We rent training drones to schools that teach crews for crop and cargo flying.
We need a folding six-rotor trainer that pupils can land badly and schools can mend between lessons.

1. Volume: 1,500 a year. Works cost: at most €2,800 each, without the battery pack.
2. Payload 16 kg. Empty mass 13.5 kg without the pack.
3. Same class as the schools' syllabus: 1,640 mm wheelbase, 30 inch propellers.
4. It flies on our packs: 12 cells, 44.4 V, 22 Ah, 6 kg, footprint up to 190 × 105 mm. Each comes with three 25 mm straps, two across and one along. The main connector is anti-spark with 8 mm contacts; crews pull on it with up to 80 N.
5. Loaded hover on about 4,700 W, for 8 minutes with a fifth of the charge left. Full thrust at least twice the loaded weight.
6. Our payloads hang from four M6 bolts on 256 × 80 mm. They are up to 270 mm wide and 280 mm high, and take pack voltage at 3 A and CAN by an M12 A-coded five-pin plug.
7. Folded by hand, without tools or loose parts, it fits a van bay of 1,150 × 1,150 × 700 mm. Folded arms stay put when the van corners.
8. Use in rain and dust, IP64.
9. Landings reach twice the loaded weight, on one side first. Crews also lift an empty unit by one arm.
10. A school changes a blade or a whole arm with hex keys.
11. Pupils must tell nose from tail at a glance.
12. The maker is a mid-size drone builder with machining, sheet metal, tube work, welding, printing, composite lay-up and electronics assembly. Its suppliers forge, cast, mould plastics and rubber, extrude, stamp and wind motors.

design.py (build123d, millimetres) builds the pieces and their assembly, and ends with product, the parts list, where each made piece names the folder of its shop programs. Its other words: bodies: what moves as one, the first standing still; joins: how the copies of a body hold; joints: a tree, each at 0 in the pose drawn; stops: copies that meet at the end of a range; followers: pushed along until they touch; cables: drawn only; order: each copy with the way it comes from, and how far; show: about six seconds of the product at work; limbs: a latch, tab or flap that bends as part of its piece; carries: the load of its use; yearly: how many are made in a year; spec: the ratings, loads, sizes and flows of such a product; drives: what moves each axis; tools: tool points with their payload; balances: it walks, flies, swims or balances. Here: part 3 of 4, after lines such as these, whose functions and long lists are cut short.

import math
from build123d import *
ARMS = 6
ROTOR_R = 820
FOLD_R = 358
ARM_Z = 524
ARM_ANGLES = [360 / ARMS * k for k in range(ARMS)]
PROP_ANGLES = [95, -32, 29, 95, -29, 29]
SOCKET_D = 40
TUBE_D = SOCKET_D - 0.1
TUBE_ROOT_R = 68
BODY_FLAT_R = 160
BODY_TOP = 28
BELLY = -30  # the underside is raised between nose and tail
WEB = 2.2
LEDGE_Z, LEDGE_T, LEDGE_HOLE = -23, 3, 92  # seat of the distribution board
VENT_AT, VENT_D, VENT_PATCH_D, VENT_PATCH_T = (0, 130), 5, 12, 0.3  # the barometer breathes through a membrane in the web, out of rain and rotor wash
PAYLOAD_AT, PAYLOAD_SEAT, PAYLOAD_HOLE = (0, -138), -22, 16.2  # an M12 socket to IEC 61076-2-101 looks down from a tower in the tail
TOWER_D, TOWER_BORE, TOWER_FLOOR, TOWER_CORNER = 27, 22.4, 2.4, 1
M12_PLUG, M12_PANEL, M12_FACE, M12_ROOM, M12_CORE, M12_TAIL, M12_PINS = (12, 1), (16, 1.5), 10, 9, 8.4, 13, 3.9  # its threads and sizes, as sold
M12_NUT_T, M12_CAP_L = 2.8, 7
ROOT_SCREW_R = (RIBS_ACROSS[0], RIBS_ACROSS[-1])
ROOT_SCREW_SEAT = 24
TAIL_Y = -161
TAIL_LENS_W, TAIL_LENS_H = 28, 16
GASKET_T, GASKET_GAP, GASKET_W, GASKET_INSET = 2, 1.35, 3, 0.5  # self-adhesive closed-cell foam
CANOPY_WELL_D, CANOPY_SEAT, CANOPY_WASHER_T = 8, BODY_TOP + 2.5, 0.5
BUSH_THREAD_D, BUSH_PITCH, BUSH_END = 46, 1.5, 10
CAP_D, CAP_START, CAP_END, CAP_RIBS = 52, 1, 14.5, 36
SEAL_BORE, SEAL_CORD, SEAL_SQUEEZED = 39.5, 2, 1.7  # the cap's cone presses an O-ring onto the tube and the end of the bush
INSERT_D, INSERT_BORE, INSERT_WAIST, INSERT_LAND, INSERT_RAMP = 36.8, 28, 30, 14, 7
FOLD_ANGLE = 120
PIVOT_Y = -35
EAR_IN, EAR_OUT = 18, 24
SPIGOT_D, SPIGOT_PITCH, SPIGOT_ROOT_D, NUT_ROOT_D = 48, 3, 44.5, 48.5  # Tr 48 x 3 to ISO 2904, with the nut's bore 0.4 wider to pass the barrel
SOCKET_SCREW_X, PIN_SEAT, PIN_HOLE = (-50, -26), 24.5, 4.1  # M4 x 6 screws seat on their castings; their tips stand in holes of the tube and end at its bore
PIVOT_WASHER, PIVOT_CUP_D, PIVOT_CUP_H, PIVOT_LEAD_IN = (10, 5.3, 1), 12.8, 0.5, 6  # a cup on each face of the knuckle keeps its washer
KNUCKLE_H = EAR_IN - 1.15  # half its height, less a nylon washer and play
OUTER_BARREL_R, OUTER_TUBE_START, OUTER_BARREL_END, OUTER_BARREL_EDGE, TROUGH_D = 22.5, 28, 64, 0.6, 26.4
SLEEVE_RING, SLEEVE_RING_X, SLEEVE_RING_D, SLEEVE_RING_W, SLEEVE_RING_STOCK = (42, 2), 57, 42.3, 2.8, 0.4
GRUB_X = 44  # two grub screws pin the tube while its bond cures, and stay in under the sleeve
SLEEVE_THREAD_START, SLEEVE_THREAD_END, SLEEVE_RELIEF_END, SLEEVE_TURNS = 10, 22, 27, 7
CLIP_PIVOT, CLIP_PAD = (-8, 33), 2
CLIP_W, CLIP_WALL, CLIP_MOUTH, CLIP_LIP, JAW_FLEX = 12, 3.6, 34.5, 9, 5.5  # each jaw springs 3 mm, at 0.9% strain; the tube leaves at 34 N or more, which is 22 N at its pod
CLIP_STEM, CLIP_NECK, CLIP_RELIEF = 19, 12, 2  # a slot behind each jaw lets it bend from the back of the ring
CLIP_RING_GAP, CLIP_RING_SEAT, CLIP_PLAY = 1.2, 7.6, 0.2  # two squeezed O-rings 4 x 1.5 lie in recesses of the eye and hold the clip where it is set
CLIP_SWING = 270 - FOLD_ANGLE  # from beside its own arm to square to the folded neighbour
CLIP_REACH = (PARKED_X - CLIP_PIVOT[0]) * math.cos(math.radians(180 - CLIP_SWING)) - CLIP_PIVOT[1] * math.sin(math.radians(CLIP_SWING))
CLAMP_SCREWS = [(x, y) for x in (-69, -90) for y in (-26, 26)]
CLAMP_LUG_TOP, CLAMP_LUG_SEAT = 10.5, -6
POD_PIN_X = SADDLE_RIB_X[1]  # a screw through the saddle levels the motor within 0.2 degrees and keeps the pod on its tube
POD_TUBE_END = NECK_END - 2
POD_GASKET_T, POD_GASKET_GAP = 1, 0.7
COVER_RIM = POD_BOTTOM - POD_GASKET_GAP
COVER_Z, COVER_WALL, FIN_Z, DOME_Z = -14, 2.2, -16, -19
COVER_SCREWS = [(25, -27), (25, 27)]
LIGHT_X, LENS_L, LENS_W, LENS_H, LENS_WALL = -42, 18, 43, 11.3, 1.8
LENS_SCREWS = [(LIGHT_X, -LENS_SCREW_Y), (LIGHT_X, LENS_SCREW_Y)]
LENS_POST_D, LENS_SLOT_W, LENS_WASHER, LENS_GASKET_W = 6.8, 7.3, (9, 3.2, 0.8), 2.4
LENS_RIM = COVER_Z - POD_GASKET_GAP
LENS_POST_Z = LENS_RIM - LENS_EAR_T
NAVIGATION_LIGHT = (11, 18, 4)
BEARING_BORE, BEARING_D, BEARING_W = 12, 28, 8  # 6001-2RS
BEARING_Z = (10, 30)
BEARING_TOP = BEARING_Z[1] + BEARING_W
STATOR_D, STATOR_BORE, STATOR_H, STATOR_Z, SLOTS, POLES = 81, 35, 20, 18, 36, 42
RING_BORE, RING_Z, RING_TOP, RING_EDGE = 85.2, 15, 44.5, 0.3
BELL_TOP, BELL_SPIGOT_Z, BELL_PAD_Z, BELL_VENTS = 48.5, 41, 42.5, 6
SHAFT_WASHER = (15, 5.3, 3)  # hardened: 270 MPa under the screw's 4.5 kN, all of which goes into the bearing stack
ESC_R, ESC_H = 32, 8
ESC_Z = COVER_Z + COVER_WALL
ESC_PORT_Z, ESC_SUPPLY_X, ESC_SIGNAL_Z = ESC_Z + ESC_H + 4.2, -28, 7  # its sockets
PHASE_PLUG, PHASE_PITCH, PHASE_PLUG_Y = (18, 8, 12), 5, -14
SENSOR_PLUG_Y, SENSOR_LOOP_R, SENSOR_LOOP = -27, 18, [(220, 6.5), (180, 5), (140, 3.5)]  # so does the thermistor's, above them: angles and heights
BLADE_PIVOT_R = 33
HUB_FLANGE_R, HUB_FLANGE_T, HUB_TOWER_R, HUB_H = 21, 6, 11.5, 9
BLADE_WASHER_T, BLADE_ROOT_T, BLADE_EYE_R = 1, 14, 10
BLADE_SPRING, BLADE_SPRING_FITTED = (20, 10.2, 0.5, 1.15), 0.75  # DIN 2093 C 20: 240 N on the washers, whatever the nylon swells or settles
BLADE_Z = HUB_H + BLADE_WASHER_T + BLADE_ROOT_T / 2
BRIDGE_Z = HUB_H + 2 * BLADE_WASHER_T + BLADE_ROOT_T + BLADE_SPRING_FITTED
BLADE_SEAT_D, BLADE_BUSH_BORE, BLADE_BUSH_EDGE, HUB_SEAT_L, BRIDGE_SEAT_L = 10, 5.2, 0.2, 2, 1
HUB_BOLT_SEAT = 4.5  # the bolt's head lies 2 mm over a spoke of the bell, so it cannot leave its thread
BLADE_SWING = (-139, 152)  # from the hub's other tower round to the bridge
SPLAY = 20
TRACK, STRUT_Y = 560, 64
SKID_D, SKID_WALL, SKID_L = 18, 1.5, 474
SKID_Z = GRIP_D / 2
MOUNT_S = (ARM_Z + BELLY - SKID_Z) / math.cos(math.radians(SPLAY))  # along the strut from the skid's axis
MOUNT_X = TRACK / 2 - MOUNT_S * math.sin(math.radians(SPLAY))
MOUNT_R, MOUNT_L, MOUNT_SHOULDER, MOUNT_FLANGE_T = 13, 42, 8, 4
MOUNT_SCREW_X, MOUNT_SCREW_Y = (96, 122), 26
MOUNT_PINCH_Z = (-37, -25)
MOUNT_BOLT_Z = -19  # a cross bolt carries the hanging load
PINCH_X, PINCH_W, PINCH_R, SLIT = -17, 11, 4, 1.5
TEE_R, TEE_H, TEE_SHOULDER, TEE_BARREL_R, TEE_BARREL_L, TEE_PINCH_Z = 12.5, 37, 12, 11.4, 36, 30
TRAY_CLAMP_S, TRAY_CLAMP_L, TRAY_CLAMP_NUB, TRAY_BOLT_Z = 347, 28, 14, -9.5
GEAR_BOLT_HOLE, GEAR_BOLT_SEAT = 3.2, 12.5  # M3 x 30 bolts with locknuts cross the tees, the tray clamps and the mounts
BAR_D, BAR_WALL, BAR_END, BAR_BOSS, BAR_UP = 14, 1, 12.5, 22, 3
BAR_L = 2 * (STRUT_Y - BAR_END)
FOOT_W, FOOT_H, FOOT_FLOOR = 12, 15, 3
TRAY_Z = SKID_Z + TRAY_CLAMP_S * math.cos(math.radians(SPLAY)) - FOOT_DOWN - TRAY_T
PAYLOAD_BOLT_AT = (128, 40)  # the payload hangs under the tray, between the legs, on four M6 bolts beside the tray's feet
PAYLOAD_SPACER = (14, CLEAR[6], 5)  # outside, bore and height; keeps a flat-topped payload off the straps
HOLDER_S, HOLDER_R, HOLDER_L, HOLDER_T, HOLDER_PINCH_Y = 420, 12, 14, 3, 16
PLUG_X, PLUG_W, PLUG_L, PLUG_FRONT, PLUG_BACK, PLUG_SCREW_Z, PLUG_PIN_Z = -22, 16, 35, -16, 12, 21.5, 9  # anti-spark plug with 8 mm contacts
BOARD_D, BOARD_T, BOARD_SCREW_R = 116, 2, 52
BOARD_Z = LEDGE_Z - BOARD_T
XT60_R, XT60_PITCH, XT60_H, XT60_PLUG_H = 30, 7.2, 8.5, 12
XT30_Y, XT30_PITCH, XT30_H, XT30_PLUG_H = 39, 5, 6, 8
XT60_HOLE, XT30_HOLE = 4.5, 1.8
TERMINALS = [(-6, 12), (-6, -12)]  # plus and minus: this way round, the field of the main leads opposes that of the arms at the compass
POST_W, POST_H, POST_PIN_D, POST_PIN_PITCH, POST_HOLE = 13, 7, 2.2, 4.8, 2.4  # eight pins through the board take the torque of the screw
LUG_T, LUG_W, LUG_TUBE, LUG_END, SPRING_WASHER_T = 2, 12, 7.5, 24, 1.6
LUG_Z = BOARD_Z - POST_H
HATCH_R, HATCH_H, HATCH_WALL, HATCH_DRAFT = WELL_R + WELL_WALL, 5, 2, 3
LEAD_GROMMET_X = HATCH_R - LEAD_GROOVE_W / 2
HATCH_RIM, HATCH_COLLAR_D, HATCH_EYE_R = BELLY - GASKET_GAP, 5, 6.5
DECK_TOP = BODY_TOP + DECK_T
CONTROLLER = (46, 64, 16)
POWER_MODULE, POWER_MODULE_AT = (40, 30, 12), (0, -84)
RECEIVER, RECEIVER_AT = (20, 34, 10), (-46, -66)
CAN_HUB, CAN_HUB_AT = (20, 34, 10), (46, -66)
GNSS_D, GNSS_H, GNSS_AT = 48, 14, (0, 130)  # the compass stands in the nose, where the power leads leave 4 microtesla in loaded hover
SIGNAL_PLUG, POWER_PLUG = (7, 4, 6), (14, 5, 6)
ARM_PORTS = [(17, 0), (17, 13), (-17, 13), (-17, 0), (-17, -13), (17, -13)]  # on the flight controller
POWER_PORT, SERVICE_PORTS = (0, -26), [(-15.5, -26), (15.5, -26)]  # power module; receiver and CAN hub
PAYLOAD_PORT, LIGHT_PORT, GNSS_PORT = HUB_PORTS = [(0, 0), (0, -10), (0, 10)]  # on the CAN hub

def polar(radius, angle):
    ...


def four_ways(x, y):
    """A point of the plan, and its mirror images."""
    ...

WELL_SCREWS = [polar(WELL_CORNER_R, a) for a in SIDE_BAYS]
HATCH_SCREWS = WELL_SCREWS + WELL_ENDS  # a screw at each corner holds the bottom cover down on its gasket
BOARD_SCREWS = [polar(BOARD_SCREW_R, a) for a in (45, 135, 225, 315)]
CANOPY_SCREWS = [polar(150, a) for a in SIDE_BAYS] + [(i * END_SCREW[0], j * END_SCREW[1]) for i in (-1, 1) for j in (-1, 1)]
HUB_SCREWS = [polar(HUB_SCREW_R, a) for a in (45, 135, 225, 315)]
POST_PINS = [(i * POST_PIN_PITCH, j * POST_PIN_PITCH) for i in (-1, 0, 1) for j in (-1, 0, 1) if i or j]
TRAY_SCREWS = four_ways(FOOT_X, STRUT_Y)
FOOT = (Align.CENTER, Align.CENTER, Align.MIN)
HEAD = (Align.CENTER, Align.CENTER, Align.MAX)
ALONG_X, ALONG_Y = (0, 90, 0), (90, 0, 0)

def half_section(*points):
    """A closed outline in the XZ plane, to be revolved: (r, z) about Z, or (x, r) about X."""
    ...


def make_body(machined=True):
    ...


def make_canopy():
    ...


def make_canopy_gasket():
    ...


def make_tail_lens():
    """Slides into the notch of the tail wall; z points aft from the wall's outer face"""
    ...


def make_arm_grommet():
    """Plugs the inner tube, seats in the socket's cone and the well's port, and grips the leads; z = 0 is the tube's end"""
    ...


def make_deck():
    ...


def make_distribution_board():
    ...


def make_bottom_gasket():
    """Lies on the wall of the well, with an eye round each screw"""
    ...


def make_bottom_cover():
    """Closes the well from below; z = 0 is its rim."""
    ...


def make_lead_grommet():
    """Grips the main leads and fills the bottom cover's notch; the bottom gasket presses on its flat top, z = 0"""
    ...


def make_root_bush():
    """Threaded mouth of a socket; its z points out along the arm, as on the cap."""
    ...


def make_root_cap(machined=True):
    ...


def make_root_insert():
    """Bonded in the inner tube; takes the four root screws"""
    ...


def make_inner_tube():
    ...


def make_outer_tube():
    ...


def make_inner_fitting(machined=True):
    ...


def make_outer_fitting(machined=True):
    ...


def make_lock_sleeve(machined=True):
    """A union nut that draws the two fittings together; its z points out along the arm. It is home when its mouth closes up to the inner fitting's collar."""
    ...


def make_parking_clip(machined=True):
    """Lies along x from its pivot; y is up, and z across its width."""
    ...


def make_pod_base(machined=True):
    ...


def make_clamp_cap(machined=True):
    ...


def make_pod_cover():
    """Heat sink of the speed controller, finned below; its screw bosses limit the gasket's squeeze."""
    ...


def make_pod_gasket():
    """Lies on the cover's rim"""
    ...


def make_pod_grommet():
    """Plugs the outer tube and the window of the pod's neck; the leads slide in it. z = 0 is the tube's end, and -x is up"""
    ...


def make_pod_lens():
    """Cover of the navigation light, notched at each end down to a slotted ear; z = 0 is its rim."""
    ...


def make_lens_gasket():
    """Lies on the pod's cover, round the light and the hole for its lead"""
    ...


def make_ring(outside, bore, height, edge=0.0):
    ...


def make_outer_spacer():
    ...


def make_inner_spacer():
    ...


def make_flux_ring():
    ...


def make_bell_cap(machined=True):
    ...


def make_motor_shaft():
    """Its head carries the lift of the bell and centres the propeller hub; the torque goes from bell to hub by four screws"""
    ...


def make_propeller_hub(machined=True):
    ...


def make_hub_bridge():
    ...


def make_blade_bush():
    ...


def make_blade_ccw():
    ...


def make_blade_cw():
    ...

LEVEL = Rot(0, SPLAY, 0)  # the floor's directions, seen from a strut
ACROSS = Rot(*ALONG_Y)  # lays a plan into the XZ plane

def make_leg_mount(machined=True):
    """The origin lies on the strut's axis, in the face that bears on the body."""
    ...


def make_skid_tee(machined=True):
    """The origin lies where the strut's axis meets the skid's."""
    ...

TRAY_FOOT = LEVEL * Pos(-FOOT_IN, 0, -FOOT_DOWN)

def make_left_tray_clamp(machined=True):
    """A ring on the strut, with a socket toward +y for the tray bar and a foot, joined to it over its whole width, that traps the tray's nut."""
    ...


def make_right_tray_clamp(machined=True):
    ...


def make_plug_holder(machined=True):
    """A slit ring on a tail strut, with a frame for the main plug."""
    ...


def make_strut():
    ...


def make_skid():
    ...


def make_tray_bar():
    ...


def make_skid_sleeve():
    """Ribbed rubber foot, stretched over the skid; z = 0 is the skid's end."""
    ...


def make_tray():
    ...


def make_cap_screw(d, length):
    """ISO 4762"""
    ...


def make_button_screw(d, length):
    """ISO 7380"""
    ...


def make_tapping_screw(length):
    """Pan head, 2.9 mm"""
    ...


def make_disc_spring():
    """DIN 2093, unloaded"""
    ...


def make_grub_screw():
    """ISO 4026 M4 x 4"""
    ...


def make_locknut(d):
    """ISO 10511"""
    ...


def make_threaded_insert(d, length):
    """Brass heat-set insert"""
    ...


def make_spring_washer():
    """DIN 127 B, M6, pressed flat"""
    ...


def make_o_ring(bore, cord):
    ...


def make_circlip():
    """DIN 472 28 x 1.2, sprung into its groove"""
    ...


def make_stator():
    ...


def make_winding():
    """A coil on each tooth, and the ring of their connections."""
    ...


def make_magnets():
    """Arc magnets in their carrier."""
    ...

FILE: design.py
def make_speed_controller():
    """Potted board with its capacitors and keyed sockets for supply, signal, motor and thermistor; on the pod's axes."""
    top = ESC_Z + ESC_H
    with BuildPart() as controller:
        with Locations((0, 0, ESC_Z)):
            Cylinder(ESC_R, ESC_H, align=FOOT)
        with Locations(*[(*polar(ESC_R - 5.5, a), top) for a in (-125, 125)]):
            Cylinder(5, 10, align=FOOT)
        with Locations((ESC_SUPPLY_X, 0, top)):
            Box(8, 18, ESC_SIGNAL_Z + 3.4 - top, align=(Align.MIN, Align.CENTER, Align.MIN))
        with Locations((PHASE_PLUG[2] + 1, PHASE_PLUG_Y, top)):
            Box(9, PHASE_PLUG[0] - 6, 1, align=(Align.MIN, Align.CENTER, Align.MIN))
        add([SUPPLY_PORT * Pos(0, 0, -1) * make_xt(XT60_PITCH, 1, socket=True), PHASE_PORT * Pos(0, 0, -10) * keyed_half(*PHASE_PLUG[:2], 10, socket=True)])
        add([port * make_latching_plug(SIGNAL_PLUG, grip=0) for port in (SIGNAL_PORT, SENSOR_PORT)], mode=Mode.SUBTRACT)
    return controller.part


def make_module(length, width, height):
    """A cased electronic module on its adhesive pad."""
    with BuildPart() as module:
        with BuildSketch():
            RectangleRounded(length, width, min(length, width) / 10)
        extrude(amount=height)
        chamfer(module.faces().sort_by(Axis.Z)[-1].edges(), min(length, width, height) / 16)
    return module.part


def make_socketed_module(size, signal_ports, power_ports=()):
    """A module with keyed sockets in its top."""
    with BuildPart() as module:
        add(make_module(*size))
        add([Pos(x, y, size[2]) * make_latching_plug(plug, grip=0) for plug, ports in ((SIGNAL_PLUG, signal_ports), (POWER_PLUG, power_ports)) for x, y in ports], mode=Mode.SUBTRACT)
    return module.part


def make_latching_plug(size, grip=0.02):
    """With a key rib; z = 0 is the socket's mouth."""
    length, width, height = size
    with BuildPart() as plug:
        Box(length + grip, width + grip, height)
        with Locations((0, width / 2, 0)):
            Box(2, 1.6, height)
    return plug.part


def make_payload_socket():
    """M12, A-coded, for rear mounting; z = 0 is the seat of its flange, which holds a sealing ring."""
    thread, floor, pins = M12_PANEL[0] / 2, M12_FACE - M12_ROOM, [(0, 0), *four_ways(M12_PINS / 2, M12_PINS / 2)]
    with BuildPart() as socket:
        revolve(half_section((0, 4 - M12_TAIL), (thread, 4 - M12_TAIL), (thread, -3), (10, -3), (10, 0), (thread, 0), (thread, M12_FACE - 0.4), (thread - 0.4, M12_FACE), (M12_PLUG[0] / 2, M12_FACE),
                             (M12_PLUG[0] / 2, floor), (M12_CORE / 2, floor), (M12_CORE / 2, M12_FACE - 0.5), (0, M12_FACE - 0.5)), Axis.Z)
        with Locations(*[(*p, -M12_TAIL) for p in pins]):
            Cylinder(0.7, 4, align=FOOT)
        with Locations(*[(*p, floor) for p in pins]):
            Cylinder(0.5, M12_ROOM, align=FOOT, mode=Mode.SUBTRACT)
    return socket.part


def make_panel_nut():
    with BuildPart() as nut:
        with BuildSketch():
            RegularPolygon(19 / 2, 6, major_radius=False)
            Circle(M12_PANEL[0] / 2, mode=Mode.SUBTRACT)
        extrude(amount=M12_NUT_T)
    return nut.part


def make_socket_cap():
    """Screws into the M12 socket while no payload is plugged in; z = 0 is its sealing face."""
    thread, room = M12_PLUG[0] / 2, M12_CORE / 2 + 0.2
    with BuildPart() as cap:
        revolve(half_section((0, 0), (room, 0), (room, -M12_CAP_L), (thread - 0.5, -M12_CAP_L), (thread, 0.5 - M12_CAP_L), (thread, 0), (7.5, 0), (7.5, 4.5), (7, 5), (0, 5)), Axis.Z)
    return cap.part


def make_vent_patch():
    with BuildPart() as patch:
        Cylinder(VENT_PATCH_D / 2, VENT_PATCH_T, align=FOOT)
    return patch.part


def make_gnss():
    with BuildPart() as puck:
        Cylinder(GNSS_D / 2, GNSS_H, align=FOOT)
        fillet(puck.faces().sort_by(Axis.Z)[-1].edges(), 4)
    return puck.part


def keyed_half(length, width, height, socket=False):
    """Half of a connector, keyed by two cut corners: the socket has a nose, the lead's plug a shroud."""
    with BuildPart() as half:
        with BuildSketch() as plan:
            Rectangle(length, width)
            chamfer(plan.vertices().group_by(Axis.X)[0], width / 3)
        extrude(amount=height)
        with BuildSketch(Plane.XY.offset(height if socket else 0)):
            offset(plan.sketch, amount=-0.8 if socket else -0.81, kind=Kind.INTERSECTION)
        extrude(amount=0.8 * width, mode=Mode.ADD if socket else Mode.SUBTRACT)
    return half.part


def make_xt(pitch, height, pin=0.0, socket=False):
    """Half of an XT connector; a board's socket has two pins."""
    with BuildPart() as half:
        add(keyed_half(2.15 * pitch, 1.1 * pitch, height, socket or pin > 0))
        if pin:
            with GridLocations(pitch, 0, 2, 1):
                Cylinder(pin / 2, BOARD_T + 1.5, align=HEAD)
    return half.part


def make_terminal_post():
    """Square brass terminal, tapped M6, with its pins toward +z."""
    with BuildPart() as post:
        Box(POST_W, POST_W, POST_H, align=FOOT)
        Hole(6 / 2)
        with Locations(*[(*p, POST_H) for p in POST_PINS]):
            Cylinder(POST_PIN_D / 2, BOARD_T + 1, align=FOOT)
    return post.part


def make_main_plug():
    """Anti-spark panel plug, on a strut's axes."""
    with BuildPart() as plug:
        with BuildSketch(Plane.XZ.offset(-PLUG_BACK)):
            RectangleRounded(PLUG_W, PLUG_L, 5)
        extrude(amount=PLUG_BACK - PLUG_FRONT)
        with BuildSketch(Plane.XZ.offset(-HOLDER_T)):
            RectangleRounded(7, 2 * PLUG_SCREW_Z + 7, 3)
            with GridLocations(0, 2 * PLUG_SCREW_Z, 1, 2):
                Circle(1.6, mode=Mode.SUBTRACT)
        extrude(amount=-2)
        with BuildSketch(Plane.XZ.offset(-PLUG_FRONT)):
            RectangleRounded(PLUG_W - 3, PLUG_L - 3, 4)
            with GridLocations(0, 2 * PLUG_PIN_Z, 1, 2):
                Circle(4, mode=Mode.SUBTRACT)
            with GridLocations(4, 4, 2, 2):
                Circle(0.8, mode=Mode.SUBTRACT)
        extrude(amount=-11, mode=Mode.SUBTRACT)
    return plug.part


def make_cable_lug():
    """Tube lug 16 mm2 for M6; the lead leaves along +x."""
    barrel = 11
    with BuildPart() as lug:
        with BuildSketch():
            Circle(LUG_W / 2)
            Rectangle(LUG_END - barrel + 2, LUG_TUBE, align=(Align.MIN, Align.CENTER))
            Circle(3.2, mode=Mode.SUBTRACT)
        extrude(amount=LUG_T)
        with BuildSketch(Plane.YZ.offset(LUG_END - barrel)):
            with Locations((0, LUG_TUBE / 2)):
                Circle(LUG_TUBE / 2 - 0.02)
        extrude(amount=barrel)
    return lug.part


# ---------------------------------------------------------------- places

UP, DOWN = Rot(0, 0, 0), Rot(180, 0, 0)
OUTWARD = Rot(*ALONG_X)  # lays a piece's z along x
BODY = Pos(0, 0, ARM_Z)
ARM = [BODY * Rot(0, 0, a) for a in ARM_ANGLES]
MOUTH = [arm * Pos(BODY_FLAT_R, 0) * OUTWARD for arm in ARM]
FOLD = [arm * Pos(FOLD_R, 0) for arm in ARM]
CLIP = [fold * Pos(*CLIP_PIVOT) for fold in FOLD]
CLIP_EYE = [clip * Rot(0, 0, 180) * ACROSS for clip in CLIP]
POD = [arm * Pos(ROTOR_R, 0) for arm in ARM]
INWARD = Rot(0, -90, 0) * Rot(0, 0, -90)  # lays a plug's z along -x, and its x along -y
SUPPLY_PORT = Pos(ESC_SUPPLY_X, 0, ESC_PORT_Z) * INWARD * Rot(0, 0, 180)  # plus lies toward +y, as on the board
SIGNAL_PORT = Pos(ESC_SUPPLY_X, 0, ESC_SIGNAL_Z) * INWARD
PHASE_PORT = Pos(PHASE_PLUG[2], PHASE_PLUG_Y, ESC_PORT_Z) * INWARD
SENSOR_PORT = Pos(0, SENSOR_PLUG_Y, ESC_Z + ESC_H)
ROTOR = [pod * Rot(0, 0, prop - arm) for pod, prop, arm in zip(POD, PROP_ANGLES, ARM_ANGLES)]
HUB = [rotor * Pos(0, 0, BELL_TOP) for rotor in ROTOR]
PIVOT = [hub * Rot(0, 0, a) * Pos(BLADE_PIVOT_R, 0) for hub in HUB for a in (0, 180)]
SKID = [Rot(0, 0, a) * Pos(TRACK / 2, 0, SKID_Z) * Rot(0, -SPLAY, 0) for a in (0, 180)]
LEG = [skid * Pos(0, y) for skid in SKID for y in (-STRUT_Y, STRUT_Y)]
LEG_FLANGE = [leg * Pos(0, 0, MOUNT_S) * LEVEL * Pos(x - MOUNT_X, y) for leg in LEG for x in MOUNT_SCREW_X for y in (-MOUNT_SCREW_Y, MOUNT_SCREW_Y)]
PINCH = [leg * Pos(PINCH_X, 0, s) * ACROSS for leg in LEG for s in (*[MOUNT_S + z for z in MOUNT_PINCH_Z], TEE_PINCH_Z)]
STRUT_BOLT = [leg * Pos(0, 0, s) * Rot(0, 0, 180 * k) * ACROSS for s in (TRAY_CLAMP_S + TRAY_BOLT_Z, MOUNT_S + MOUNT_BOLT_Z) for k, leg in enumerate(LEG)]
HOLDER = LEG[0] * Pos(0, 0, HOLDER_S)
HOLDER_PINCH = HOLDER * Pos(0, HOLDER_PINCH_Y) * OUTWARD
TAIL_LENS = BODY * Pos(0, TAIL_Y, BODY_TOP - TAIL_LENS_H / 2) * ACROSS
XT60 = [arm * Pos(XT60_R, 0, LEDGE_Z) * Rot(0, 0, 90) for arm in ARM]
XT30 = [BODY * Pos(0, y, LEDGE_Z) for y in (-XT30_Y, XT30_Y)]
DECK = BODY * Pos(0, 0, DECK_TOP)
SIGNAL = [DECK * Pos(x, y, CONTROLLER[2]) for x, y in ARM_PORTS + SERVICE_PORTS] + [DECK * Pos(*CAN_HUB_AT) * Pos(x, y, CAN_HUB[2]) for x, y in HUB_PORTS]
PAYLOAD_SOCKET = BODY * Pos(*PAYLOAD_AT, PAYLOAD_SEAT) * DOWN
CCW_PIVOTS = [pivot for k, pivot in enumerate(PIVOT) if k // 2 % 2 == 0]
CW_PIVOTS = [pivot for k, pivot in enumerate(PIVOT) if k // 2 % 2 == 1]


def copies(piece, places, *offsets):
    """The piece at each place, once for each offset."""
    return [place * shift * piece for place in places for shift in offsets or [UP]]


if __name__ == "__main__":
    sleeve, tapping, m4_nut, m4_pin = make_skid_sleeve(), make_tapping_screw(9.5), make_locknut(4), make_button_screw(4, 6)
    m3_long, m3_cover, m3_pinch, m3_nut = make_button_screw(3, 30), make_button_screw(3, 8), make_cap_screw(3, 16), make_locknut(3)
    assembly = Compound(children=[
        BODY * make_body(),  # Body-1
        BODY * make_canopy(),  # Canopy-1
        BODY * Pos(0, 0, BODY_TOP) * make_canopy_gasket(),  # Canopy gasket-1

        *copies(make_threaded_insert(3, 4), [BODY], *[Pos(*p, BODY_TOP) for p in CANOPY_SCREWS + WELL_SCREWS]),  # Top insert
        *copies(make_threaded_insert(4, 8), LEG_FLANGE, DOWN),  # Leg insert
        *copies(make_ring(7, 3.2, CANOPY_WASHER_T), [BODY], *[Pos(*p, CANOPY_SEAT) for p in CANOPY_SCREWS]),  # Canopy washer
        *copies(m3_cover, [BODY], *[Pos(*p, CANOPY_SEAT + CANOPY_WASHER_T) for p in CANOPY_SCREWS]),  # Canopy screw
        BODY * Pos(*VENT_AT, WEB / 2) * make_vent_patch(),  # Vent membrane-1
        TAIL_LENS * make_tail_lens(),  # Tail lens-1
        TAIL_LENS * Pos(0, 0, -0.5) * DOWN * make_module(TAIL_LENS_W - 6, TAIL_LENS_H - 6, 8),  # Status light-1
        BODY * Pos(0, 0, BOARD_Z) * make_distribution_board(),  # Distribution board-1
        *copies(tapping, [BODY], *[Pos(*p, BOARD_Z) * DOWN for p in BOARD_SCREWS]),  # Board screw
        *copies(make_terminal_post(), [BODY], *[Pos(*p, LUG_Z) for p in TERMINALS]),  # Terminal post
        *copies(make_cable_lug(), [BODY], *[Pos(*p, LUG_Z) * DOWN for p in TERMINALS]),  # Cable lug
        *copies(make_spring_washer(), [BODY], *[Pos(*p, LUG_Z - LUG_T) * DOWN for p in TERMINALS]),  # Terminal washer
        *copies(make_button_screw(6, 10), [BODY], *[Pos(*p, LUG_Z - LUG_T - SPRING_WASHER_T) * DOWN for p in TERMINALS]),  # Terminal screw
        *copies(make_xt(XT60_PITCH, XT60_H, XT60_HOLE - 0.2), XT60),  # Arm socket
        *copies(make_xt(XT60_PITCH, XT60_PLUG_H), XT60, Pos(0, 0, XT60_H)),  # Arm plug
        *copies(make_xt(XT30_PITCH, XT30_H, XT30_HOLE - 0.2), XT30),  # Accessory socket
        *copies(make_xt(XT30_PITCH, XT30_PLUG_H), XT30, Pos(0, 0, XT30_H)),  # Accessory plug
        PAYLOAD_SOCKET * make_payload_socket(),  # Payload socket-1
        PAYLOAD_SOCKET * Pos(0, 0, TOWER_FLOOR) * make_panel_nut(),  # Socket nut-1
        PAYLOAD_SOCKET * Pos(0, 0, M12_FACE) * make_socket_cap(),  # Socket cap-1
        BODY * Pos(0, 0, BELLY - GASKET_T) * make_bottom_gasket(),  # Bottom gasket-1
        BODY * Pos(LEAD_GROMMET_X, 0, HATCH_RIM) * make_lead_grommet(),  # Lead grommet-1
        BODY * Pos(0, 0, HATCH_RIM) * make_bottom_cover(),  # Bottom cover-1
        *copies(tapping, [BODY], *[Pos(*p, HATCH_RIM - HATCH_WALL) * DOWN for p in HATCH_SCREWS]),  # Bottom screw
        BODY * Pos(0, 0, BODY_TOP) * make_deck(),  # Deck-1
        *copies(m3_cover, [DECK], *[Pos(*p) for p in WELL_SCREWS]),  # Deck screw
        DECK * make_socketed_module(CONTROLLER, ARM_PORTS + SERVICE_PORTS, [POWER_PORT]),  # Flight controller-1
        DECK * Pos(*POWER_MODULE_AT) * make_module(*POWER_MODULE),  # Power module-1
        DECK * Pos(*RECEIVER_AT) * make_module(*RECEIVER),  # Radio receiver-1
        DECK * Pos(*CAN_HUB_AT) * make_socketed_module(CAN_HUB, HUB_PORTS),  # CAN hub-1
        DECK * Pos(*GNSS_AT) * make_gnss(),  # Satellite receiver-1
        *copies(make_latching_plug(SIGNAL_PLUG), SIGNAL + [pod * port for pod in POD for port in (SIGNAL_PORT, SENSOR_PORT)]),  # Signal plug
        DECK * Pos(*POWER_PORT, CONTROLLER[2]) * make_latching_plug(POWER_PLUG),  # Power plug-1
        *copies(make_leg_mount(), LEG, Pos(0, 0, MOUNT_S)),  # Leg mount
        *copies(make_button_screw(4, 12), LEG_FLANGE, Pos(0, 0, -MOUNT_FLANGE_T) * DOWN),  # Leg screw
        *copies(make_strut(), LEG, Pos(0, 0, TEE_SHOULDER) * Rot(0, 0, 90)),  # Strut
        *copies(make_skid_tee(), LEG),  # Skid tee
        *copies(m3_pinch, PINCH, Pos(0, 0, PINCH_W / 2)),  # Pinch bolt
        *copies(m3_nut, PINCH, Pos(0, 0, -PINCH_W / 2) * DOWN),  # Pinch nut
        *copies(make_skid(), SKID, Pos(0, SKID_L / 2) * ACROSS),  # Skid
        *copies(m3_long, LEG, OUTWARD * Pos(0, 0, GEAR_BOLT_SEAT)),  # Skid bolt
        *copies(m3_nut, LEG, OUTWARD * DOWN * Pos(0, 0, GEAR_BOLT_SEAT)),  # Skid nut
        *copies(sleeve, [Pos(x, -SKID_L / 2, SKID_Z) for x in (TRACK / 2, -TRACK / 2)], Rot(-90, 0, 0)),  # Red skid sleeve
        *copies(sleeve, [Pos(x, SKID_L / 2, SKID_Z) for x in (TRACK / 2, -TRACK / 2)], ACROSS),  # Blue skid sleeve
        *copies(make_left_tray_clamp(), LEG[::2], Pos(0, 0, TRAY_CLAMP_S)),  # Left tray clamp
        *copies(make_right_tray_clamp(), LEG[1::2], Pos(0, 0, TRAY_CLAMP_S)),  # Right tray clamp
        *copies(m4_nut, LEG, Pos(0, 0, TRAY_CLAMP_S) * TRAY_FOOT * Pos(0, 0, FOOT_FLOOR) * Rot(0, 0, 90)),  # Tray nut
        *copies(m3_long, STRUT_BOLT, Pos(0, 0, GEAR_BOLT_SEAT)),  # Strut bolt
        *copies(m3_nut, STRUT_BOLT, DOWN * Pos(0, 0, GEAR_BOLT_SEAT)),  # Strut nut
        *copies(make_tray_bar(), SKID, Pos(0, BAR_L / 2, TRAY_CLAMP_S + BAR_UP) * ACROSS),  # Tray bar
        Pos(0, 0, TRAY_Z) * make_tray(),  # Tray-1
        *copies(make_ring(*PAYLOAD_SPACER), [Pos(*p, TRAY_Z) for p in four_ways(*PAYLOAD_BOLT_AT)], DOWN),  # Payload spacer
        *copies(make_button_screw(4, 14), [Pos(*p, TRAY_Z) for p in TRAY_SCREWS], DOWN),  # Tray screw
        HOLDER * make_plug_holder(),  # Plug holder-1
        HOLDER_PINCH * Pos(0, 0, 5) * m3_pinch,  # Holder bolt-1
        HOLDER_PINCH * Pos(0, 0, -5) * DOWN * m3_nut,  # Holder nut-1
        HOLDER * Pos(PLUG_X, 0) * make_main_plug(),  # Main plug-1
        *copies(tapping, [HOLDER], *[Pos(PLUG_X, HOLDER_T + 2, z) * Rot(-90, 0, 0) for z in (-PLUG_SCREW_Z, PLUG_SCREW_Z)]),  # Plug screw
        *copies(make_root_bush(), MOUTH),  # Root bush
        *copies(make_o_ring(SEAL_BORE, SEAL_CORD), MOUTH, Pos(0, 0, BUSH_END + SEAL_SQUEEZED / 2)),  # Root seal
        *copies(make_root_cap(), MOUTH),  # Root cap
        *copies(make_inner_tube(), FOLD),  # Inner tube
        *copies(make_root_insert(), ARM, Pos(ROOT_SCREW_R[0] - INSERT_LAND / 2, 0) * OUTWARD),  # Root insert
        *copies(make_arm_grommet(), ARM, Pos(TUBE_ROOT_R, 0) * OUTWARD),  # Arm grommet
        *copies(make_cap_screw(3, 10), ARM, *[Pos(r, 0) * way * Pos(0, 0, ROOT_SCREW_SEAT) for way in (UP, DOWN) for r in ROOT_SCREW_R]),  # Root screw
        *copies(make_inner_fitting(), FOLD),  # Inner fitting
        *copies(m4_pin, FOLD, *[Pos(x, 0) * way * Pos(0, 0, PIN_SEAT) for way in (UP, DOWN) for x in SOCKET_SCREW_X]),  # Socket screw
        *copies(make_cap_screw(5, 55), FOLD, Pos(0, PIVOT_Y, EAR_OUT)),  # Pivot bolt
        *copies(make_locknut(5), FOLD, Pos(0, PIVOT_Y, -EAR_OUT) * DOWN),  # Pivot nut
        *copies(make_ring(*PIVOT_WASHER), FOLD, *[way * Pos(0, side * PIVOT_Y, KNUCKLE_H) for way, side in ((UP, 1), (DOWN, -1))]),  # Pivot washer
        *copies(make_parking_clip(), CLIP_EYE),  # Parking clip
        *copies(make_o_ring(4, 1.5), CLIP, *[way * Pos(0, 0, EAR_IN - CLIP_RING_GAP / 2) for way in (UP, DOWN)]),  # Clip ring
        *copies(make_cap_screw(4, 50), CLIP, Pos(0, 0, EAR_OUT)),  # Clip screw
        *copies(make_outer_fitting(), FOLD),  # Outer fitting
        *copies(make_o_ring(*SLEEVE_RING), FOLD, Pos(SLEEVE_RING_X, 0) * OUTWARD),  # Sleeve ring
        *copies(make_outer_tube(), FOLD),  # Outer tube
        *copies(make_grub_screw(), FOLD, *[way * Pos(GRUB_X, 0, OUTER_BARREL_R - 0.2) for way in (UP, DOWN)]),  # Grub screw
        *copies(make_lock_sleeve(), FOLD, OUTWARD),  # Lock sleeve
        *copies(make_pod_base(), POD),  # Pod base
        *copies(m4_pin, POD, Pos(POD_PIN_X, 0, PIN_SEAT)),  # Pod screw
        *copies(make_pod_grommet(), POD, Pos(POD_TUBE_END, 0) * OUTWARD),  # Pod grommet
        *copies(make_pod_gasket(), POD, Pos(0, 0, COVER_RIM)),  # Pod gasket
        *copies(make_clamp_cap(), POD),  # Clamp cap
        *copies(m3_pinch, POD, *[Pos(*p, CLAMP_LUG_SEAT) * DOWN for p in CLAMP_SCREWS]),  # Clamp screw
        *copies(make_pod_cover(), POD),  # Pod cover
        *copies(make_button_screw(3, 12), POD, *[Pos(*p, COVER_Z) * DOWN for p in COVER_SCREWS]),  # Cover screw
        *copies(make_lens_gasket(), POD, Pos(LIGHT_X, 0, COVER_Z - POD_GASKET_T)),  # Lens gasket
        *copies(make_pod_lens(), POD, Pos(LIGHT_X, 0, LENS_RIM)),  # Pod lens
        *copies(make_ring(*LENS_WASHER), POD, *[Pos(*p, LENS_POST_Z) * DOWN for p in LENS_SCREWS]),  # Lens washer
        *copies(make_button_screw(3, 16), POD, *[Pos(*p, LENS_POST_Z - LENS_WASHER[2]) * DOWN for p in LENS_SCREWS]),  # Lens screw
        *copies(make_module(*NAVIGATION_LIGHT), POD, Pos(LIGHT_X, 0, COVER_Z) * DOWN),  # Navigation light
        *copies(make_speed_controller(), POD),  # Speed controller
        *copies(make_xt(XT60_PITCH, XT60_PLUG_H), POD, SUPPLY_PORT),  # Pod plug
        *copies(keyed_half(*PHASE_PLUG), POD, PHASE_PORT),  # Motor plug
        *copies(make_stator(), POD, Pos(0, 0, STATOR_Z)),  # Stator
        *copies(make_winding(), POD, Pos(0, 0, STATOR_Z)),  # Winding
        *copies(make_ring(BEARING_D, 17.3, BEARING_W, 0.3), POD, *[Pos(0, 0, z) for z in BEARING_Z]),  # Bearing outer ring
        *copies(make_ring(17.1, BEARING_BORE, BEARING_W, 0.3), POD, *[Pos(0, 0, z) for z in BEARING_Z]),  # Bearing inner ring
        *copies(make_outer_spacer(), POD, Pos(0, 0, BEARING_Z[0] + BEARING_W)),  # Outer spacer
        *copies(make_inner_spacer(), POD, Pos(0, 0, BEARING_Z[0] + BEARING_W)),  # Inner spacer
        *copies(make_circlip(), POD, Pos(0, 0, BEARING_TOP)),  # Circlip
        *copies(make_bell_cap(), ROTOR),  # Bell cap
        *copies(make_flux_ring(), ROTOR, Pos(0, 0, RING_Z)),  # Flux ring
        *copies(make_magnets(), ROTOR, Pos(0, 0, STATOR_Z)),  # Magnets
        *copies(make_motor_shaft(), ROTOR),  # Motor shaft
        *copies(make_ring(*SHAFT_WASHER), ROTOR, Pos(0, 0, BEARING_Z[0]) * DOWN),  # Shaft washer
        *copies(make_button_screw(5, 12), ROTOR, Pos(0, 0, BEARING_Z[0] - SHAFT_WASHER[2]) * DOWN),  # Shaft screw
        *copies(make_propeller_hub(), HUB),  # Propeller hub
        *copies(make_cap_screw(4, 12), HUB, *[Pos(*p, HUB_FLANGE_T) for p in HUB_SCREWS]),  # Hub screw
        *copies(make_hub_bridge(), HUB, Pos(0, 0, BRIDGE_Z)),  # Hub bridge
        *copies(make_blade_bush(), PIVOT, Pos(0, 0, HUB_H - HUB_SEAT_L)),  # Blade bush
        *copies(make_button_screw(5, 30), PIVOT, Pos(0, 0, HUB_BOLT_SEAT) * DOWN),  # Blade bolt
        *copies(make_disc_spring(), PIVOT, Pos(0, 0, BRIDGE_Z - BLADE_SPRING_FITTED)),  # Blade spring
        *copies(make_ring(21, 10.3, BLADE_WASHER_T), PIVOT, Pos(0, 0, HUB_H), Pos(0, 0, BLADE_Z + BLADE_ROOT_T / 2)),  # Blade washer
        *copies(make_blade_ccw(), CCW_PIVOTS, Pos(0, 0, BLADE_Z)),  # CCW blade
        *copies(make_blade_cw(), CW_PIVOTS, Pos(0, 0, BLADE_Z)),  # CW blade
    ])


# ---------------------------------------------------------------- product


def at(place, *point):
    """A point given in a place's coordinates."""
    return [round(v, 3) for v in (place * Pos(*point)).position]


def way(place, *direction):
    """A direction given in a place's coordinates."""
    return [round(v, 5) for v in (place * Pos(*direction)).position - place.position]


def named(piece, count, group=0):
    """The names of a piece's copies in one arm, leg or other group of that count."""
    return [f"{piece}-{group * count + k + 1}" for k in range(count)]


def put(names, place, *direction, travel=30):
    return {"put": [names] if isinstance(names, str) else names, "from": way(place, *direction), "travel": travel}


def made(folder, material, finish, **more):
    return {"folder": folder, "material": material, "finish": finish, **more}


def unit(name, material, finish, grams, **more):
    return {"bought": name, "material": material, "finish": finish, "grams": grams, **more}


def screw(name):
    return {"bought": name, "finish": "blackened steel"}


def thread(male, d, pitch, start, end):
    return {"threads": [{"male": male, "d": d, "pitch": pitch, "from": start, "to": end}]}


NYLON, DIE_CAST, ALLOY = "PA6-GF30", "aluminium A380", "aluminium 6061-T6"
DARK_PLASTIC, DARK_PAINT, ANODISED, CARBON = "#353533 plastic", "#3a3a37 paint", "#3a3a37 anodised aluminium", "#2b2b2d plastic"
MOTOR_KIT = "frameless outrunner motor 8120, 36N42P, 100 KV, 48 V 2800 W, N42SH magnets, class H winding with NTC thermistor"

PIECES = {
    "Body": made("body", NYLON, DARK_PLASTIC),
    "Canopy": made("canopy", "ASA", "#1478f0 plastic"),
    "Canopy gasket": made("canopy_gasket", "foam", "black rubber"),
    "Tail lens": made("tail_lens", "PC", "clear"),
    "Distribution board": made("distribution_board", "FR4", "black plastic"),
    "Bottom gasket": made("bottom_gasket", "foam", "black rubber"),
    "Bottom cover": made("bottom_cover", NYLON, DARK_PLASTIC),
    "Lead grommet": made("lead_grommet", "rubber EPDM", "black rubber"),
    "Arm grommet": made("arm_grommet", "rubber EPDM", "black rubber"),
    "Deck": made("deck", "phenolic laminate", "black plastic"),
    "Leg mount": made("leg_mount", NYLON, DARK_PLASTIC),
    "Strut": made("strut", ALLOY, ANODISED),
    "Skid tee": made("skid_tee", NYLON, DARK_PLASTIC),
    "Skid": made("skid", ALLOY, ANODISED),
    "Red skid sleeve": made("skid_sleeve", "rubber EPDM", "#a3242c rubber"),
    "Blue skid sleeve": made("skid_sleeve", "rubber EPDM", "#1f4272 rubber"),
    "Left tray clamp": made("left_tray_clamp", NYLON, DARK_PLASTIC),
    "Right tray clamp": made("right_tray_clamp", NYLON, DARK_PLASTIC),
    "Tray bar": made("tray_bar", ALLOY, ANODISED),
    "Tray": made("tray", ALLOY, ANODISED),
    "Plug holder": made("plug_holder", NYLON, DARK_PLASTIC),
    "Root bush": made("root_bush", ALLOY, ANODISED, **thread(True, BUSH_THREAD_D, BUSH_PITCH, [0, 0, CAP_START + 1], [0, 0, BUSH_END])),
    "Root cap": made("root_cap", NYLON, DARK_PLASTIC, **thread(False, BUSH_THREAD_D, BUSH_PITCH, [0, 0, CAP_START], [0, 0, BUSH_END - 2])),
    "Root insert": made("root_insert", ALLOY, "aluminium"),
    "Inner fitting": made("inner_fitting", DIE_CAST, DARK_PAINT),
    "Outer fitting": made("outer_fitting", DIE_CAST, DARK_PAINT),
    "Lock sleeve": made("lock_sleeve", NYLON, DARK_PLASTIC),
    "Parking clip": made("parking_clip", NYLON, DARK_PLASTIC),
    "Pod base": made("pod_base", DIE_CAST, DARK_PAINT),
    "Clamp cap": made("clamp_cap", DIE_CAST, DARK_PAINT),
    "Pod cover": made("pod_cover", DIE_CAST, DARK_PAINT),
    "Pod grommet": made("pod_grommet", "rubber EPDM", "black rubber"),
    "Pod gasket": made("pod_gasket", "foam", "black rubber"),
    "Lens gasket": made("lens_gasket", "foam", "black rubber"),
    "Pod lens": made("pod_lens", "PC", "#5a5c5a plastic"),  # smoked and translucent
    "Outer spacer": made("outer_spacer", ALLOY, "aluminium"),
    "Inner spacer": made("inner_spacer", ALLOY, "aluminium"),
    "Bell cap": made("bell_cap", DIE_CAST, DARK_PAINT),
    "Flux ring": made("flux_ring", "mild steel S235", DARK_PAINT),
    "Motor shaft": made("motor_shaft", "stainless steel 420", "stainless steel"),
    "Propeller hub": made("propeller_hub", DIE_CAST, DARK_PAINT),
    "Hub bridge": made("hub_bridge", ALLOY, ANODISED),
    "Blade bush": made("blade_bush", "stainless steel 303", "stainless steel"),
    "CCW blade": made("ccw_blade", NYLON, CARBON),
    "CW blade": made("cw_blade", NYLON, CARBON),
    "Inner tube": unit("roll-wrapped carbon fibre tube 40 x 37 x 274, cross-drilled", "carbon fibre", CARBON, 75),
    "Outer tube": unit("roll-wrapped carbon fibre tube 40 x 37 x 380, cross-drilled", "carbon fibre", CARBON, 104),
    "Stator": unit(MOTOR_KIT, "electrical steel", "#4a6b48 paint", 342),
    "Winding": unit(MOTOR_KIT, "copper", "copper", 130),
    "Magnets": unit(MOTOR_KIT, "neodymium", "nickel", 56),
    "Speed controller": unit("potted brushless speed controller, field-oriented, 6-14S 80 A, PWM input, adjustable speed limit, motor thermistor input, current and temperature telemetry", "epoxy", "black plastic", 70),
    "Navigation light": unit("LED navigation light module 5 V 1 W", "PC", "white plastic", 3),
    "Status light": unit("RGB status light module 5 V 1 W, CAN", "PC", "white plastic", 6),
    "Flight controller": unit("multirotor flight controller 5 V 3 W, with gyroscopes, accelerometers and barometer", "aluminium", "aluminium", 90),
    "Power module": unit("power module, 12-60 V in, 5 V 3 A out, with voltage sensing and fuse", "aluminium", "aluminium", 40),
    "Radio receiver": unit("radio receiver 2.4 GHz with telemetry and built-in aerials, 5 V 1 W", "ABS", "black plastic", 15),
    "CAN hub": unit("CAN hub, 5 V", "ABS", "black plastic", 12),
    "Satellite receiver": unit("GNSS receiver with compass, 5 V 1 W, CAN", "ABS", "white plastic", 40),
    "Signal plug": unit("latching signal plug, 4 pins, 1.25 mm pitch, 1 A a contact", "PA6", "white plastic", 0.3),
    "Power plug": unit("latching power plug, 6 pins, 2 mm pitch, 3 A a contact", "PA6", "white plastic", 0.8),
    "Payload socket": unit("circular connector M12 A, 5 pins, panel, rear mount, 60 V, 4 A", "brass, nickel plated", "nickel", 20.1,
                           threads=thread(True, *M12_PANEL, [0, 0, 0], [0, 0, M12_FACE])["threads"] + thread(False, *M12_PLUG, [0, 0, M12_FACE - M12_ROOM], [0, 0, M12_FACE])["threads"]),
    "Socket nut": unit("thin panel nut M16x1.5, hexagon 19, 2.8 thick, brass", "brass", "nickel", 3.1, **thread(False, *M12_PANEL, [0, 0, 0], [0, 0, M12_NUT_T])),
    "Socket cap": unit("sealing cap for an M12 socket, IP67", "pa66", "black plastic", 1.4, **thread(True, *M12_PLUG, [0, 0, 0], [0, 0, -M12_CAP_L])),
    "Arm socket": unit("XT60 board socket, upright, 60 A", "PA6", "yellow plastic", 4),
    "Arm plug": unit("XT60 lead plug, 60 A", "PA6", "yellow plastic", 4),
    "Accessory socket": unit("XT30 board socket, upright, 30 A", "PA6", "yellow plastic", 1),
    "Accessory plug": unit("XT30 lead plug, 30 A", "PA6", "yellow plastic", 1),
    "Pod plug": unit("XT60 lead plug, 60 A", "PA6", "yellow plastic", 4),
    "Motor plug": unit("MR60 three-pole lead plug, 60 A", "PA6", "yellow plastic", 4),
    "Main plug": unit("anti-spark panel plug with 8 mm contacts, 150 A, 350 A for 10 s", "PA6", "#e08a14 plastic", 30),
    "Terminal post": unit("eight-pin board terminal M6, 13 x 13, 350 A", "brass", "tin", 9, **thread(False, 6, 1, [0, 0, 0], [0, 0, POST_H])),
    "Cable lug": unit("bare ring terminal 16 mm2, M6", "copper, tinned", "tin", 4.9),
    "Payload spacer": unit("round aluminium spacer for M6, 6.6 x 14 x 5", "aluminium", "aluminium", 1.6),
    "Vent membrane": unit("self-adhesive vent patch 12 mm, ePTFE membrane on a PET backing, IP67", "PET", "white plastic", 0.1),
    "Terminal washer": unit("spring lock washer M6, DIN 127 B, 6.1 x 11.8 x 1.6", "zinc steel", "zinc steel", 0.9),
    "Circlip": unit("bore circlip DIN 472 28 x 1.2, groove 29.4 x 1.3", "spring steel", "blackened spring steel", 1.8, flexible=True),
    "Shaft washer": unit("thick hardened washer 5.3 x 15 x 3, 45 HRC, zinc flake", "steel C45, hardened", "zinc steel", 3.6),
    "Lens washer": unit("large or penny washer ISO7093 M3, 9 x 0.8, zinc steel", "mild steel", "zinc steel", 0.35),
    "Blade washer": unit("plastic shim washer 10.3 x 21 x 1, nylon", "pa66", "black plastic", 0.3),
    "Blade spring": unit("disc spring DIN 2093 C, 20 x 10.2 x 0.5, 254 N", "spring steel 51CrV4", "blackened spring steel", 0.9, flexible=True),
    "Bearing outer ring": {"bought": "BEARING 6001"},
    "Bearing inner ring": {"bought": "BEARING 6001"},
    "Root seal": {"bought": "ORING 39.5x2"},
    "Clip ring": {"bought": "ORING 4x1.5"},
    "Sleeve ring": {"bought": "ORING 42x2"},
    "Top insert": {"bought": "INSERT M3x4"},
    "Leg insert": {"bought": "INSERT M4x8"},
    "Pivot washer": {"bought": "NYLON M5"},
    "Canopy washer": {"bought": "NYLON M3"},  # keeps rain in the screw wells out of the body
    **{piece: screw(name) for name, pieces in {
        "ISO7380 M3x8": ["Canopy screw", "Deck screw"], "ISO7380 M3x12": ["Cover screw"], "ISO7380 M3x16": ["Lens screw"], "ISO7380 M3x30": ["Skid bolt", "Strut bolt"],
        "ISO7380 M4x6": ["Socket screw", "Pod screw"], "ISO7380 M4x12": ["Leg screw"], "ISO7380 M4x14": ["Tray screw"], "ISO7380 M5x12": ["Shaft screw"], "ISO7380 M6x10": ["Terminal screw"],
        "ISO4762 M3x10": ["Root screw"], "ISO4762 M3x16": ["Pinch bolt", "Holder bolt", "Clamp screw"], "ISO4762 M4x12": ["Hub screw"], "ISO4762 M4x50": ["Clip screw"],
        "ISO7380 M5x30": ["Blade bolt"], "ISO4762 M5x55": ["Pivot bolt"], "ISO4026 M4x4": ["Grub screw"], "TAPPING 2.9x9.5": ["Board screw", "Bottom screw", "Plug screw"],
        "ISO10511 M3": ["Pinch nut", "Holder nut", "Skid nut", "Strut nut"], "ISO10511 M4": ["Tray nut"], "ISO10511 M5": ["Pivot nut"],
    }.items() for piece in pieces},
}


def arm_copies(k, **counts):
    return [name for piece, count in counts.items() for name in named(piece.replace("_", " "), count, k)]


def blades(k):
    return named("CW blade" if k % 2 else "CCW blade", 2, k // 2)


def pod_signal_plugs(k):
    """The plugs of the command lead and of the thermistor."""
    return [f"Signal plug-{len(SIGNAL) + 2 * k + n}" for n in (1, 2)]


def arm_bodies(k):
    n = k + 1
    return {
        f"arm {n}": arm_copies(k, Outer_fitting=1, Sleeve_ring=1, Outer_tube=1, Grub_screw=2, Pod_base=1, Pod_screw=1, Pod_grommet=1, Clamp_cap=1, Clamp_screw=4, Pod_gasket=1, Pod_cover=1, Cover_screw=2,
                               Lens_gasket=1, Pod_lens=1, Lens_washer=2, Lens_screw=2, Navigation_light=1, Speed_controller=1, Pod_plug=1, Motor_plug=1, Stator=1, Winding=1,
                               Bearing_outer_ring=2, Outer_spacer=1, Circlip=1) + pod_signal_plugs(k),
        f"sleeve {n}": [f"Lock sleeve-{n}"],
        f"clip {n}": [f"Parking clip-{n}"],
        f"rotor {n}": arm_copies(k, Bell_cap=1, Flux_ring=1, Magnets=1, Motor_shaft=1, Bearing_inner_ring=2, Inner_spacer=1, Shaft_washer=1, Shaft_screw=1,
                                 Propeller_hub=1, Hub_screw=4, Hub_bridge=1, Blade_bush=2, Blade_bolt=2, Blade_spring=2, Blade_washer=4),
        **{f"blade {n}{side}": [name] for side, name in zip("ab", blades(k))},
    }


def arm_joins(k):
    n = k + 1
    pairs = {
        # the carbon tubes are bonded with epoxy, whose glass beads keep the fibres off the aluminium
        "glue": [("Root bush", "Body"), ("Root insert", "Inner tube"), ("Inner tube", "Inner fitting"), ("Outer tube", "Outer fitting"), ("Stator", "Pod base"), ("Magnets", "Flux ring"), ("Bell cap", "Flux ring"),
                 ("Speed controller", "Pod cover"), ("Navigation light", "Pod cover"), ("Pod gasket", "Pod cover"), ("Lens gasket", "Pod cover")],
        "press": [("Motor shaft", "Bell cap"), ("Arm grommet", "Inner tube"), ("Pod grommet", "Outer tube"), ("Arm plug", "Arm socket"), ("Pod plug", "Speed controller"), ("Motor plug", "Speed controller")],
        "clamp": [("Outer tube", "Pod base"), ("Outer tube", "Clamp cap")],
        "solder": [("Arm socket", "Distribution board")],
    }
    joins = [[f"{a}-{n}", f"{b}-{1 if b in ('Body', 'Distribution board') else n}", how] for how, both in pairs.items() for a, b in both]
    return joins + [[ring, f"Motor shaft-{n}", "press"] for ring in named("Bearing inner ring", 2, k)] + [[plug, f"Speed controller-{n}", "press"] for plug in pod_signal_plugs(k)]


SLEEVE_OPEN = 360 * SLEEVE_TURNS
TRAY_CLAMPS = [f"{hand} tray clamp-{n}" for n in (1, 2) for hand in ("Left", "Right")]


def parked(k):
    """The rotor angle that lays its hub square to the arm, for the blades to fold in along it."""
    return (ARM_ANGLES[k] + 90 - PROP_ANGLES[k] + 180) % 360 - 180


def stowed(k):
    n = k + 1
    return {f"rotor {n}": parked(k), f"blade {n}a": 90, f"blade {n}b": -90, f"sleeve {n}": SLEEVE_OPEN}

def arm_joints(k):
    n, before = k + 1, (k - 1) % ARMS
    return [
        # open, the sleeve presses the two fittings together; folded, the neighbour's clip holds the tube
        {"name": f"fold {n}", "type": "hinge", "on": "frame", "moves": f"arm {n}", "at": at(FOLD[k], 0, PIVOT_Y, 0), "axis": [0, 0, -1], "range": [0, FOLD_ANGLE],
         "after": {**stowed(k), **stowed(before), f"fold {before + 1}": 90}, "holds_by": [f"Outer fitting-{n}", f"Inner fitting-{n}"]},
        {"name": f"sleeve {n}", "type": "screw", "on": f"arm {n}", "moves": f"sleeve {n}", "at": at(FOLD[k], 0, 0, 0), "axis": way(FOLD[k], 1, 0, 0), "pitch": SPIGOT_PITCH, "range": [0, SLEEVE_OPEN],
         "comes_out": True, "holds_by": [f"Sleeve ring-{n}", f"Lock sleeve-{n}"]},
        {"name": f"clip {n}", "type": "hinge", "on": "frame", "moves": f"clip {n}", "at": at(CLIP[k], 0, 0, 0), "axis": [0, 0, -1], "range": [0, CLIP_SWING], "holds_by": [f"Clip ring-{2 * n}", f"Parking clip-{n}"]},
        {"name": f"rotor {n}", "type": "hinge", "on": f"arm {n}", "moves": f"rotor {n}", "at": at(POD[k], 0, 0, STATOR_Z), "axis": [0, 0, 1]},
        *[{"name": f"blade {n}{side}", "type": "hinge", "on": f"rotor {n}", "moves": f"blade {n}{side}", "at": at(PIVOT[2 * k + i], 0, 0, BLADE_Z), "axis": [0, 0, 1],
           "range": [-BLADE_SWING[1], -BLADE_SWING[0]] if k % 2 else list(BLADE_SWING), "holds_by": [named("Blade washer", 2, 2 * k + i)[1], blades(k)[i]]} for i, side in enumerate("ab")],
    ]


def arm_stops(k):
    n = k + 1
    return [{"joint": f"fold {n}", "at": angle, "between": [f"Outer fitting-{n}", f"Inner fitting-{n}"]} for angle in (0, FOLD_ANGLE)] + [
        {"joint": f"clip {n}", "at": angle, "between": [f"Parking clip-{n}", f"Inner fitting-{n}"]} for angle in (0, CLIP_SWING)]


def clip_jaws(k):
    """The two jaws of a parking clip, which spring apart as the next arm's tube goes in."""
    height = CLIP_NECK / 2
    root = CLIP_REACH - math.sqrt((SOCKET_D / 2 + CLIP_WALL / 2) ** 2 - height**2)
    return [{"name": f"{name} jaw {k + 1}", "of": f"Parking clip-{k + 1}", "box": [[CLIP_STEM + 0.5, low, -CLIP_W], [2 * CLIP_REACH, high, CLIP_W]],
             "at": at(CLIP_EYE[k], root, side * height, 0), "axis": way(CLIP_EYE[k], 0, 0, side), "range": [0, JAW_FLEX]}
            for name, side, low, high in (("upper", 1, height, TUBE_D), ("lower", -1, -TUBE_D, -height))]


def body_order():
    return [
        {"put": ["Body-1"]},
        put(named("Top insert", 12), BODY, 0, 0, 1), put(named("Leg insert", 16), BODY, 0, 0, -1), put("Vent membrane-1", BODY, 0, 0, 1),
        {"group": "board", "steps": [{"put": ["Distribution board-1"]}, put(named("Arm socket", ARMS) + named("Accessory socket", 2), BODY, 0, 0, 1), put(named("Terminal post", 2), BODY, 0, 0, -1)]},
        put("@board", BODY, 0, 0, -1, travel=40),
        put(named("Board screw", 4) + named("Cable lug", 2), BODY, 0, 0, -1), put(named("Terminal washer", 2), BODY, 0, 0, -1), put(named("Terminal screw", 2), BODY, 0, 0, -1),
        # the grommet is threaded on the main leads before their lugs are crimped
        put("Bottom gasket-1", BODY, 0, 0, -1), put("Lead grommet-1", BODY, 0, 0, -1), put("Bottom cover-1", BODY, 0, 0, -1), put(named("Bottom screw", len(HATCH_SCREWS)), BODY, 0, 0, -1),
        put("Payload socket-1", BODY, 0, 0, 1, travel=65), put("Socket nut-1", BODY, 0, 0, -1), put("Socket cap-1", BODY, 0, 0, -1),
        put(named("Leg mount", 4), BODY, 0, 0, -1), put(named("Leg screw", 16), BODY, 0, 0, -1, travel=16),
    ]


def strut_bolts(*indices):
    return [step for j in indices for step in (put(f"Strut bolt-{j + 1}", STRUT_BOLT[j], 0, 0, 1, travel=35), put(f"Strut nut-{j + 1}", STRUT_BOLT[j], 0, 0, -1, travel=15))]


def side_order(k):
    """One side of the landing gear, from the struts down."""
    side, (first, second) = SKID[k], TRAY_CLAMPS[2 * k:2 * k + 2]
    below = (side, 0, 0, -1)
    holder = [put("Plug holder-1", *below, travel=440), put("Holder bolt-1", side, 1, 0, 0), put("Holder nut-1", side, -1, 0, 0, travel=8),
              put("Main plug-1", side, 0, 1, 0), put(named("Plug screw", 2), side, 0, 1, 0, travel=12)] if k == 0 else []
    return [
        put(named("Strut", 2, k), *below, travel=50), *strut_bolts(len(LEG) + 2 * k, len(LEG) + 2 * k + 1), *holder,
        {"group": f"tray rail {k + 1}", "steps": [{"put": [first]}, put(f"Tray bar-{k + 1}", side, 0, 1, 0), put(second, side, 0, 1, 0), put(f"Tray nut-{2 * k + 1}", side, 0, 1, 0, travel=15), put(f"Tray nut-{2 * k + 2}", side, 0, -1, 0, travel=15)]},
        put(f"@tray rail {k + 1}", *below, travel=370), *strut_bolts(2 * k, 2 * k + 1),
        put(named("Skid tee", 2, k), *below, travel=40),
        put(named("Pinch bolt", 6, k), side, 0, -1, 0, travel=20), put(named("Pinch nut", 6, k), side, 0, 1, 0, travel=10),
        put(f"Skid-{k + 1}", side, 0, 1, 0, travel=340), put(named("Skid bolt", 2, k), side, 1, 0, 0, travel=35), put(named("Skid nut", 2, k), side, -1, 0, 0, travel=10),
    ]


def gear_order():
    return [
        *side_order(0), *side_order(1),
        put(named("Red skid sleeve", 2), UP, 0, -1, 0, travel=110), put(named("Blue skid sleeve", 2), UP, 0, 1, 0, travel=110),
        put("Tray-1", UP, 0, 0, -1), put(named("Tray screw", 4), UP, 0, 0, -1), put(named("Payload spacer", 4), UP, 0, 0, -1),
    ]


def pod_groups(k):
    """The motor, and the cover with its controller."""
    n, arm = k + 1, ARM[k]
    above, below = (arm, 0, 0, 1), (arm, 0, 0, -1)
    rings = list(zip(named("Bearing outer ring", 2, k), named("Bearing inner ring", 2, k)))
    command, sensor = pod_signal_plugs(k)
    return [
        # the bell is balanced to G6.3, with putty under its rim
        {"group": f"bell {n}", "steps": [{"put": [f"Bell cap-{n}"]}, put(f"Motor shaft-{n}", *above, travel=50), put(f"Flux ring-{n}", *below, travel=45), put(f"Magnets-{n}", *below, travel=45)]},
        # the motor's leads go through the deck before their plugs are fitted
        {"group": f"motor {n}", "steps": [
            {"put": [f"Pod base-{n}"]}, put(list(rings[0]), *above, travel=40), put([f"Outer spacer-{n}", f"Inner spacer-{n}"], *above), put(list(rings[1]), *above), put(f"Circlip-{n}", *above),
            put([f"Stator-{n}", f"Winding-{n}"], *above), put(f"@bell {n}", *above, travel=45), put(f"Shaft washer-{n}", *below), put(f"Shaft screw-{n}", *below)]},
        # the four plugs go in while the cover hangs under its pod
        {"group": f"cover {n}", "steps": [{"put": [f"Pod cover-{n}"]}, put(f"Pod gasket-{n}", *above), put(f"Speed controller-{n}", *above), put(f"Navigation light-{n}", *below), put(f"Lens gasket-{n}", *below),
                                          {**put([f"Pod plug-{n}", f"Motor plug-{n}", command], *above), "path": [way(arm, -7, 0, 0), way(arm, 0, 0, 30)]}, put(sensor, *above)]},
    ]
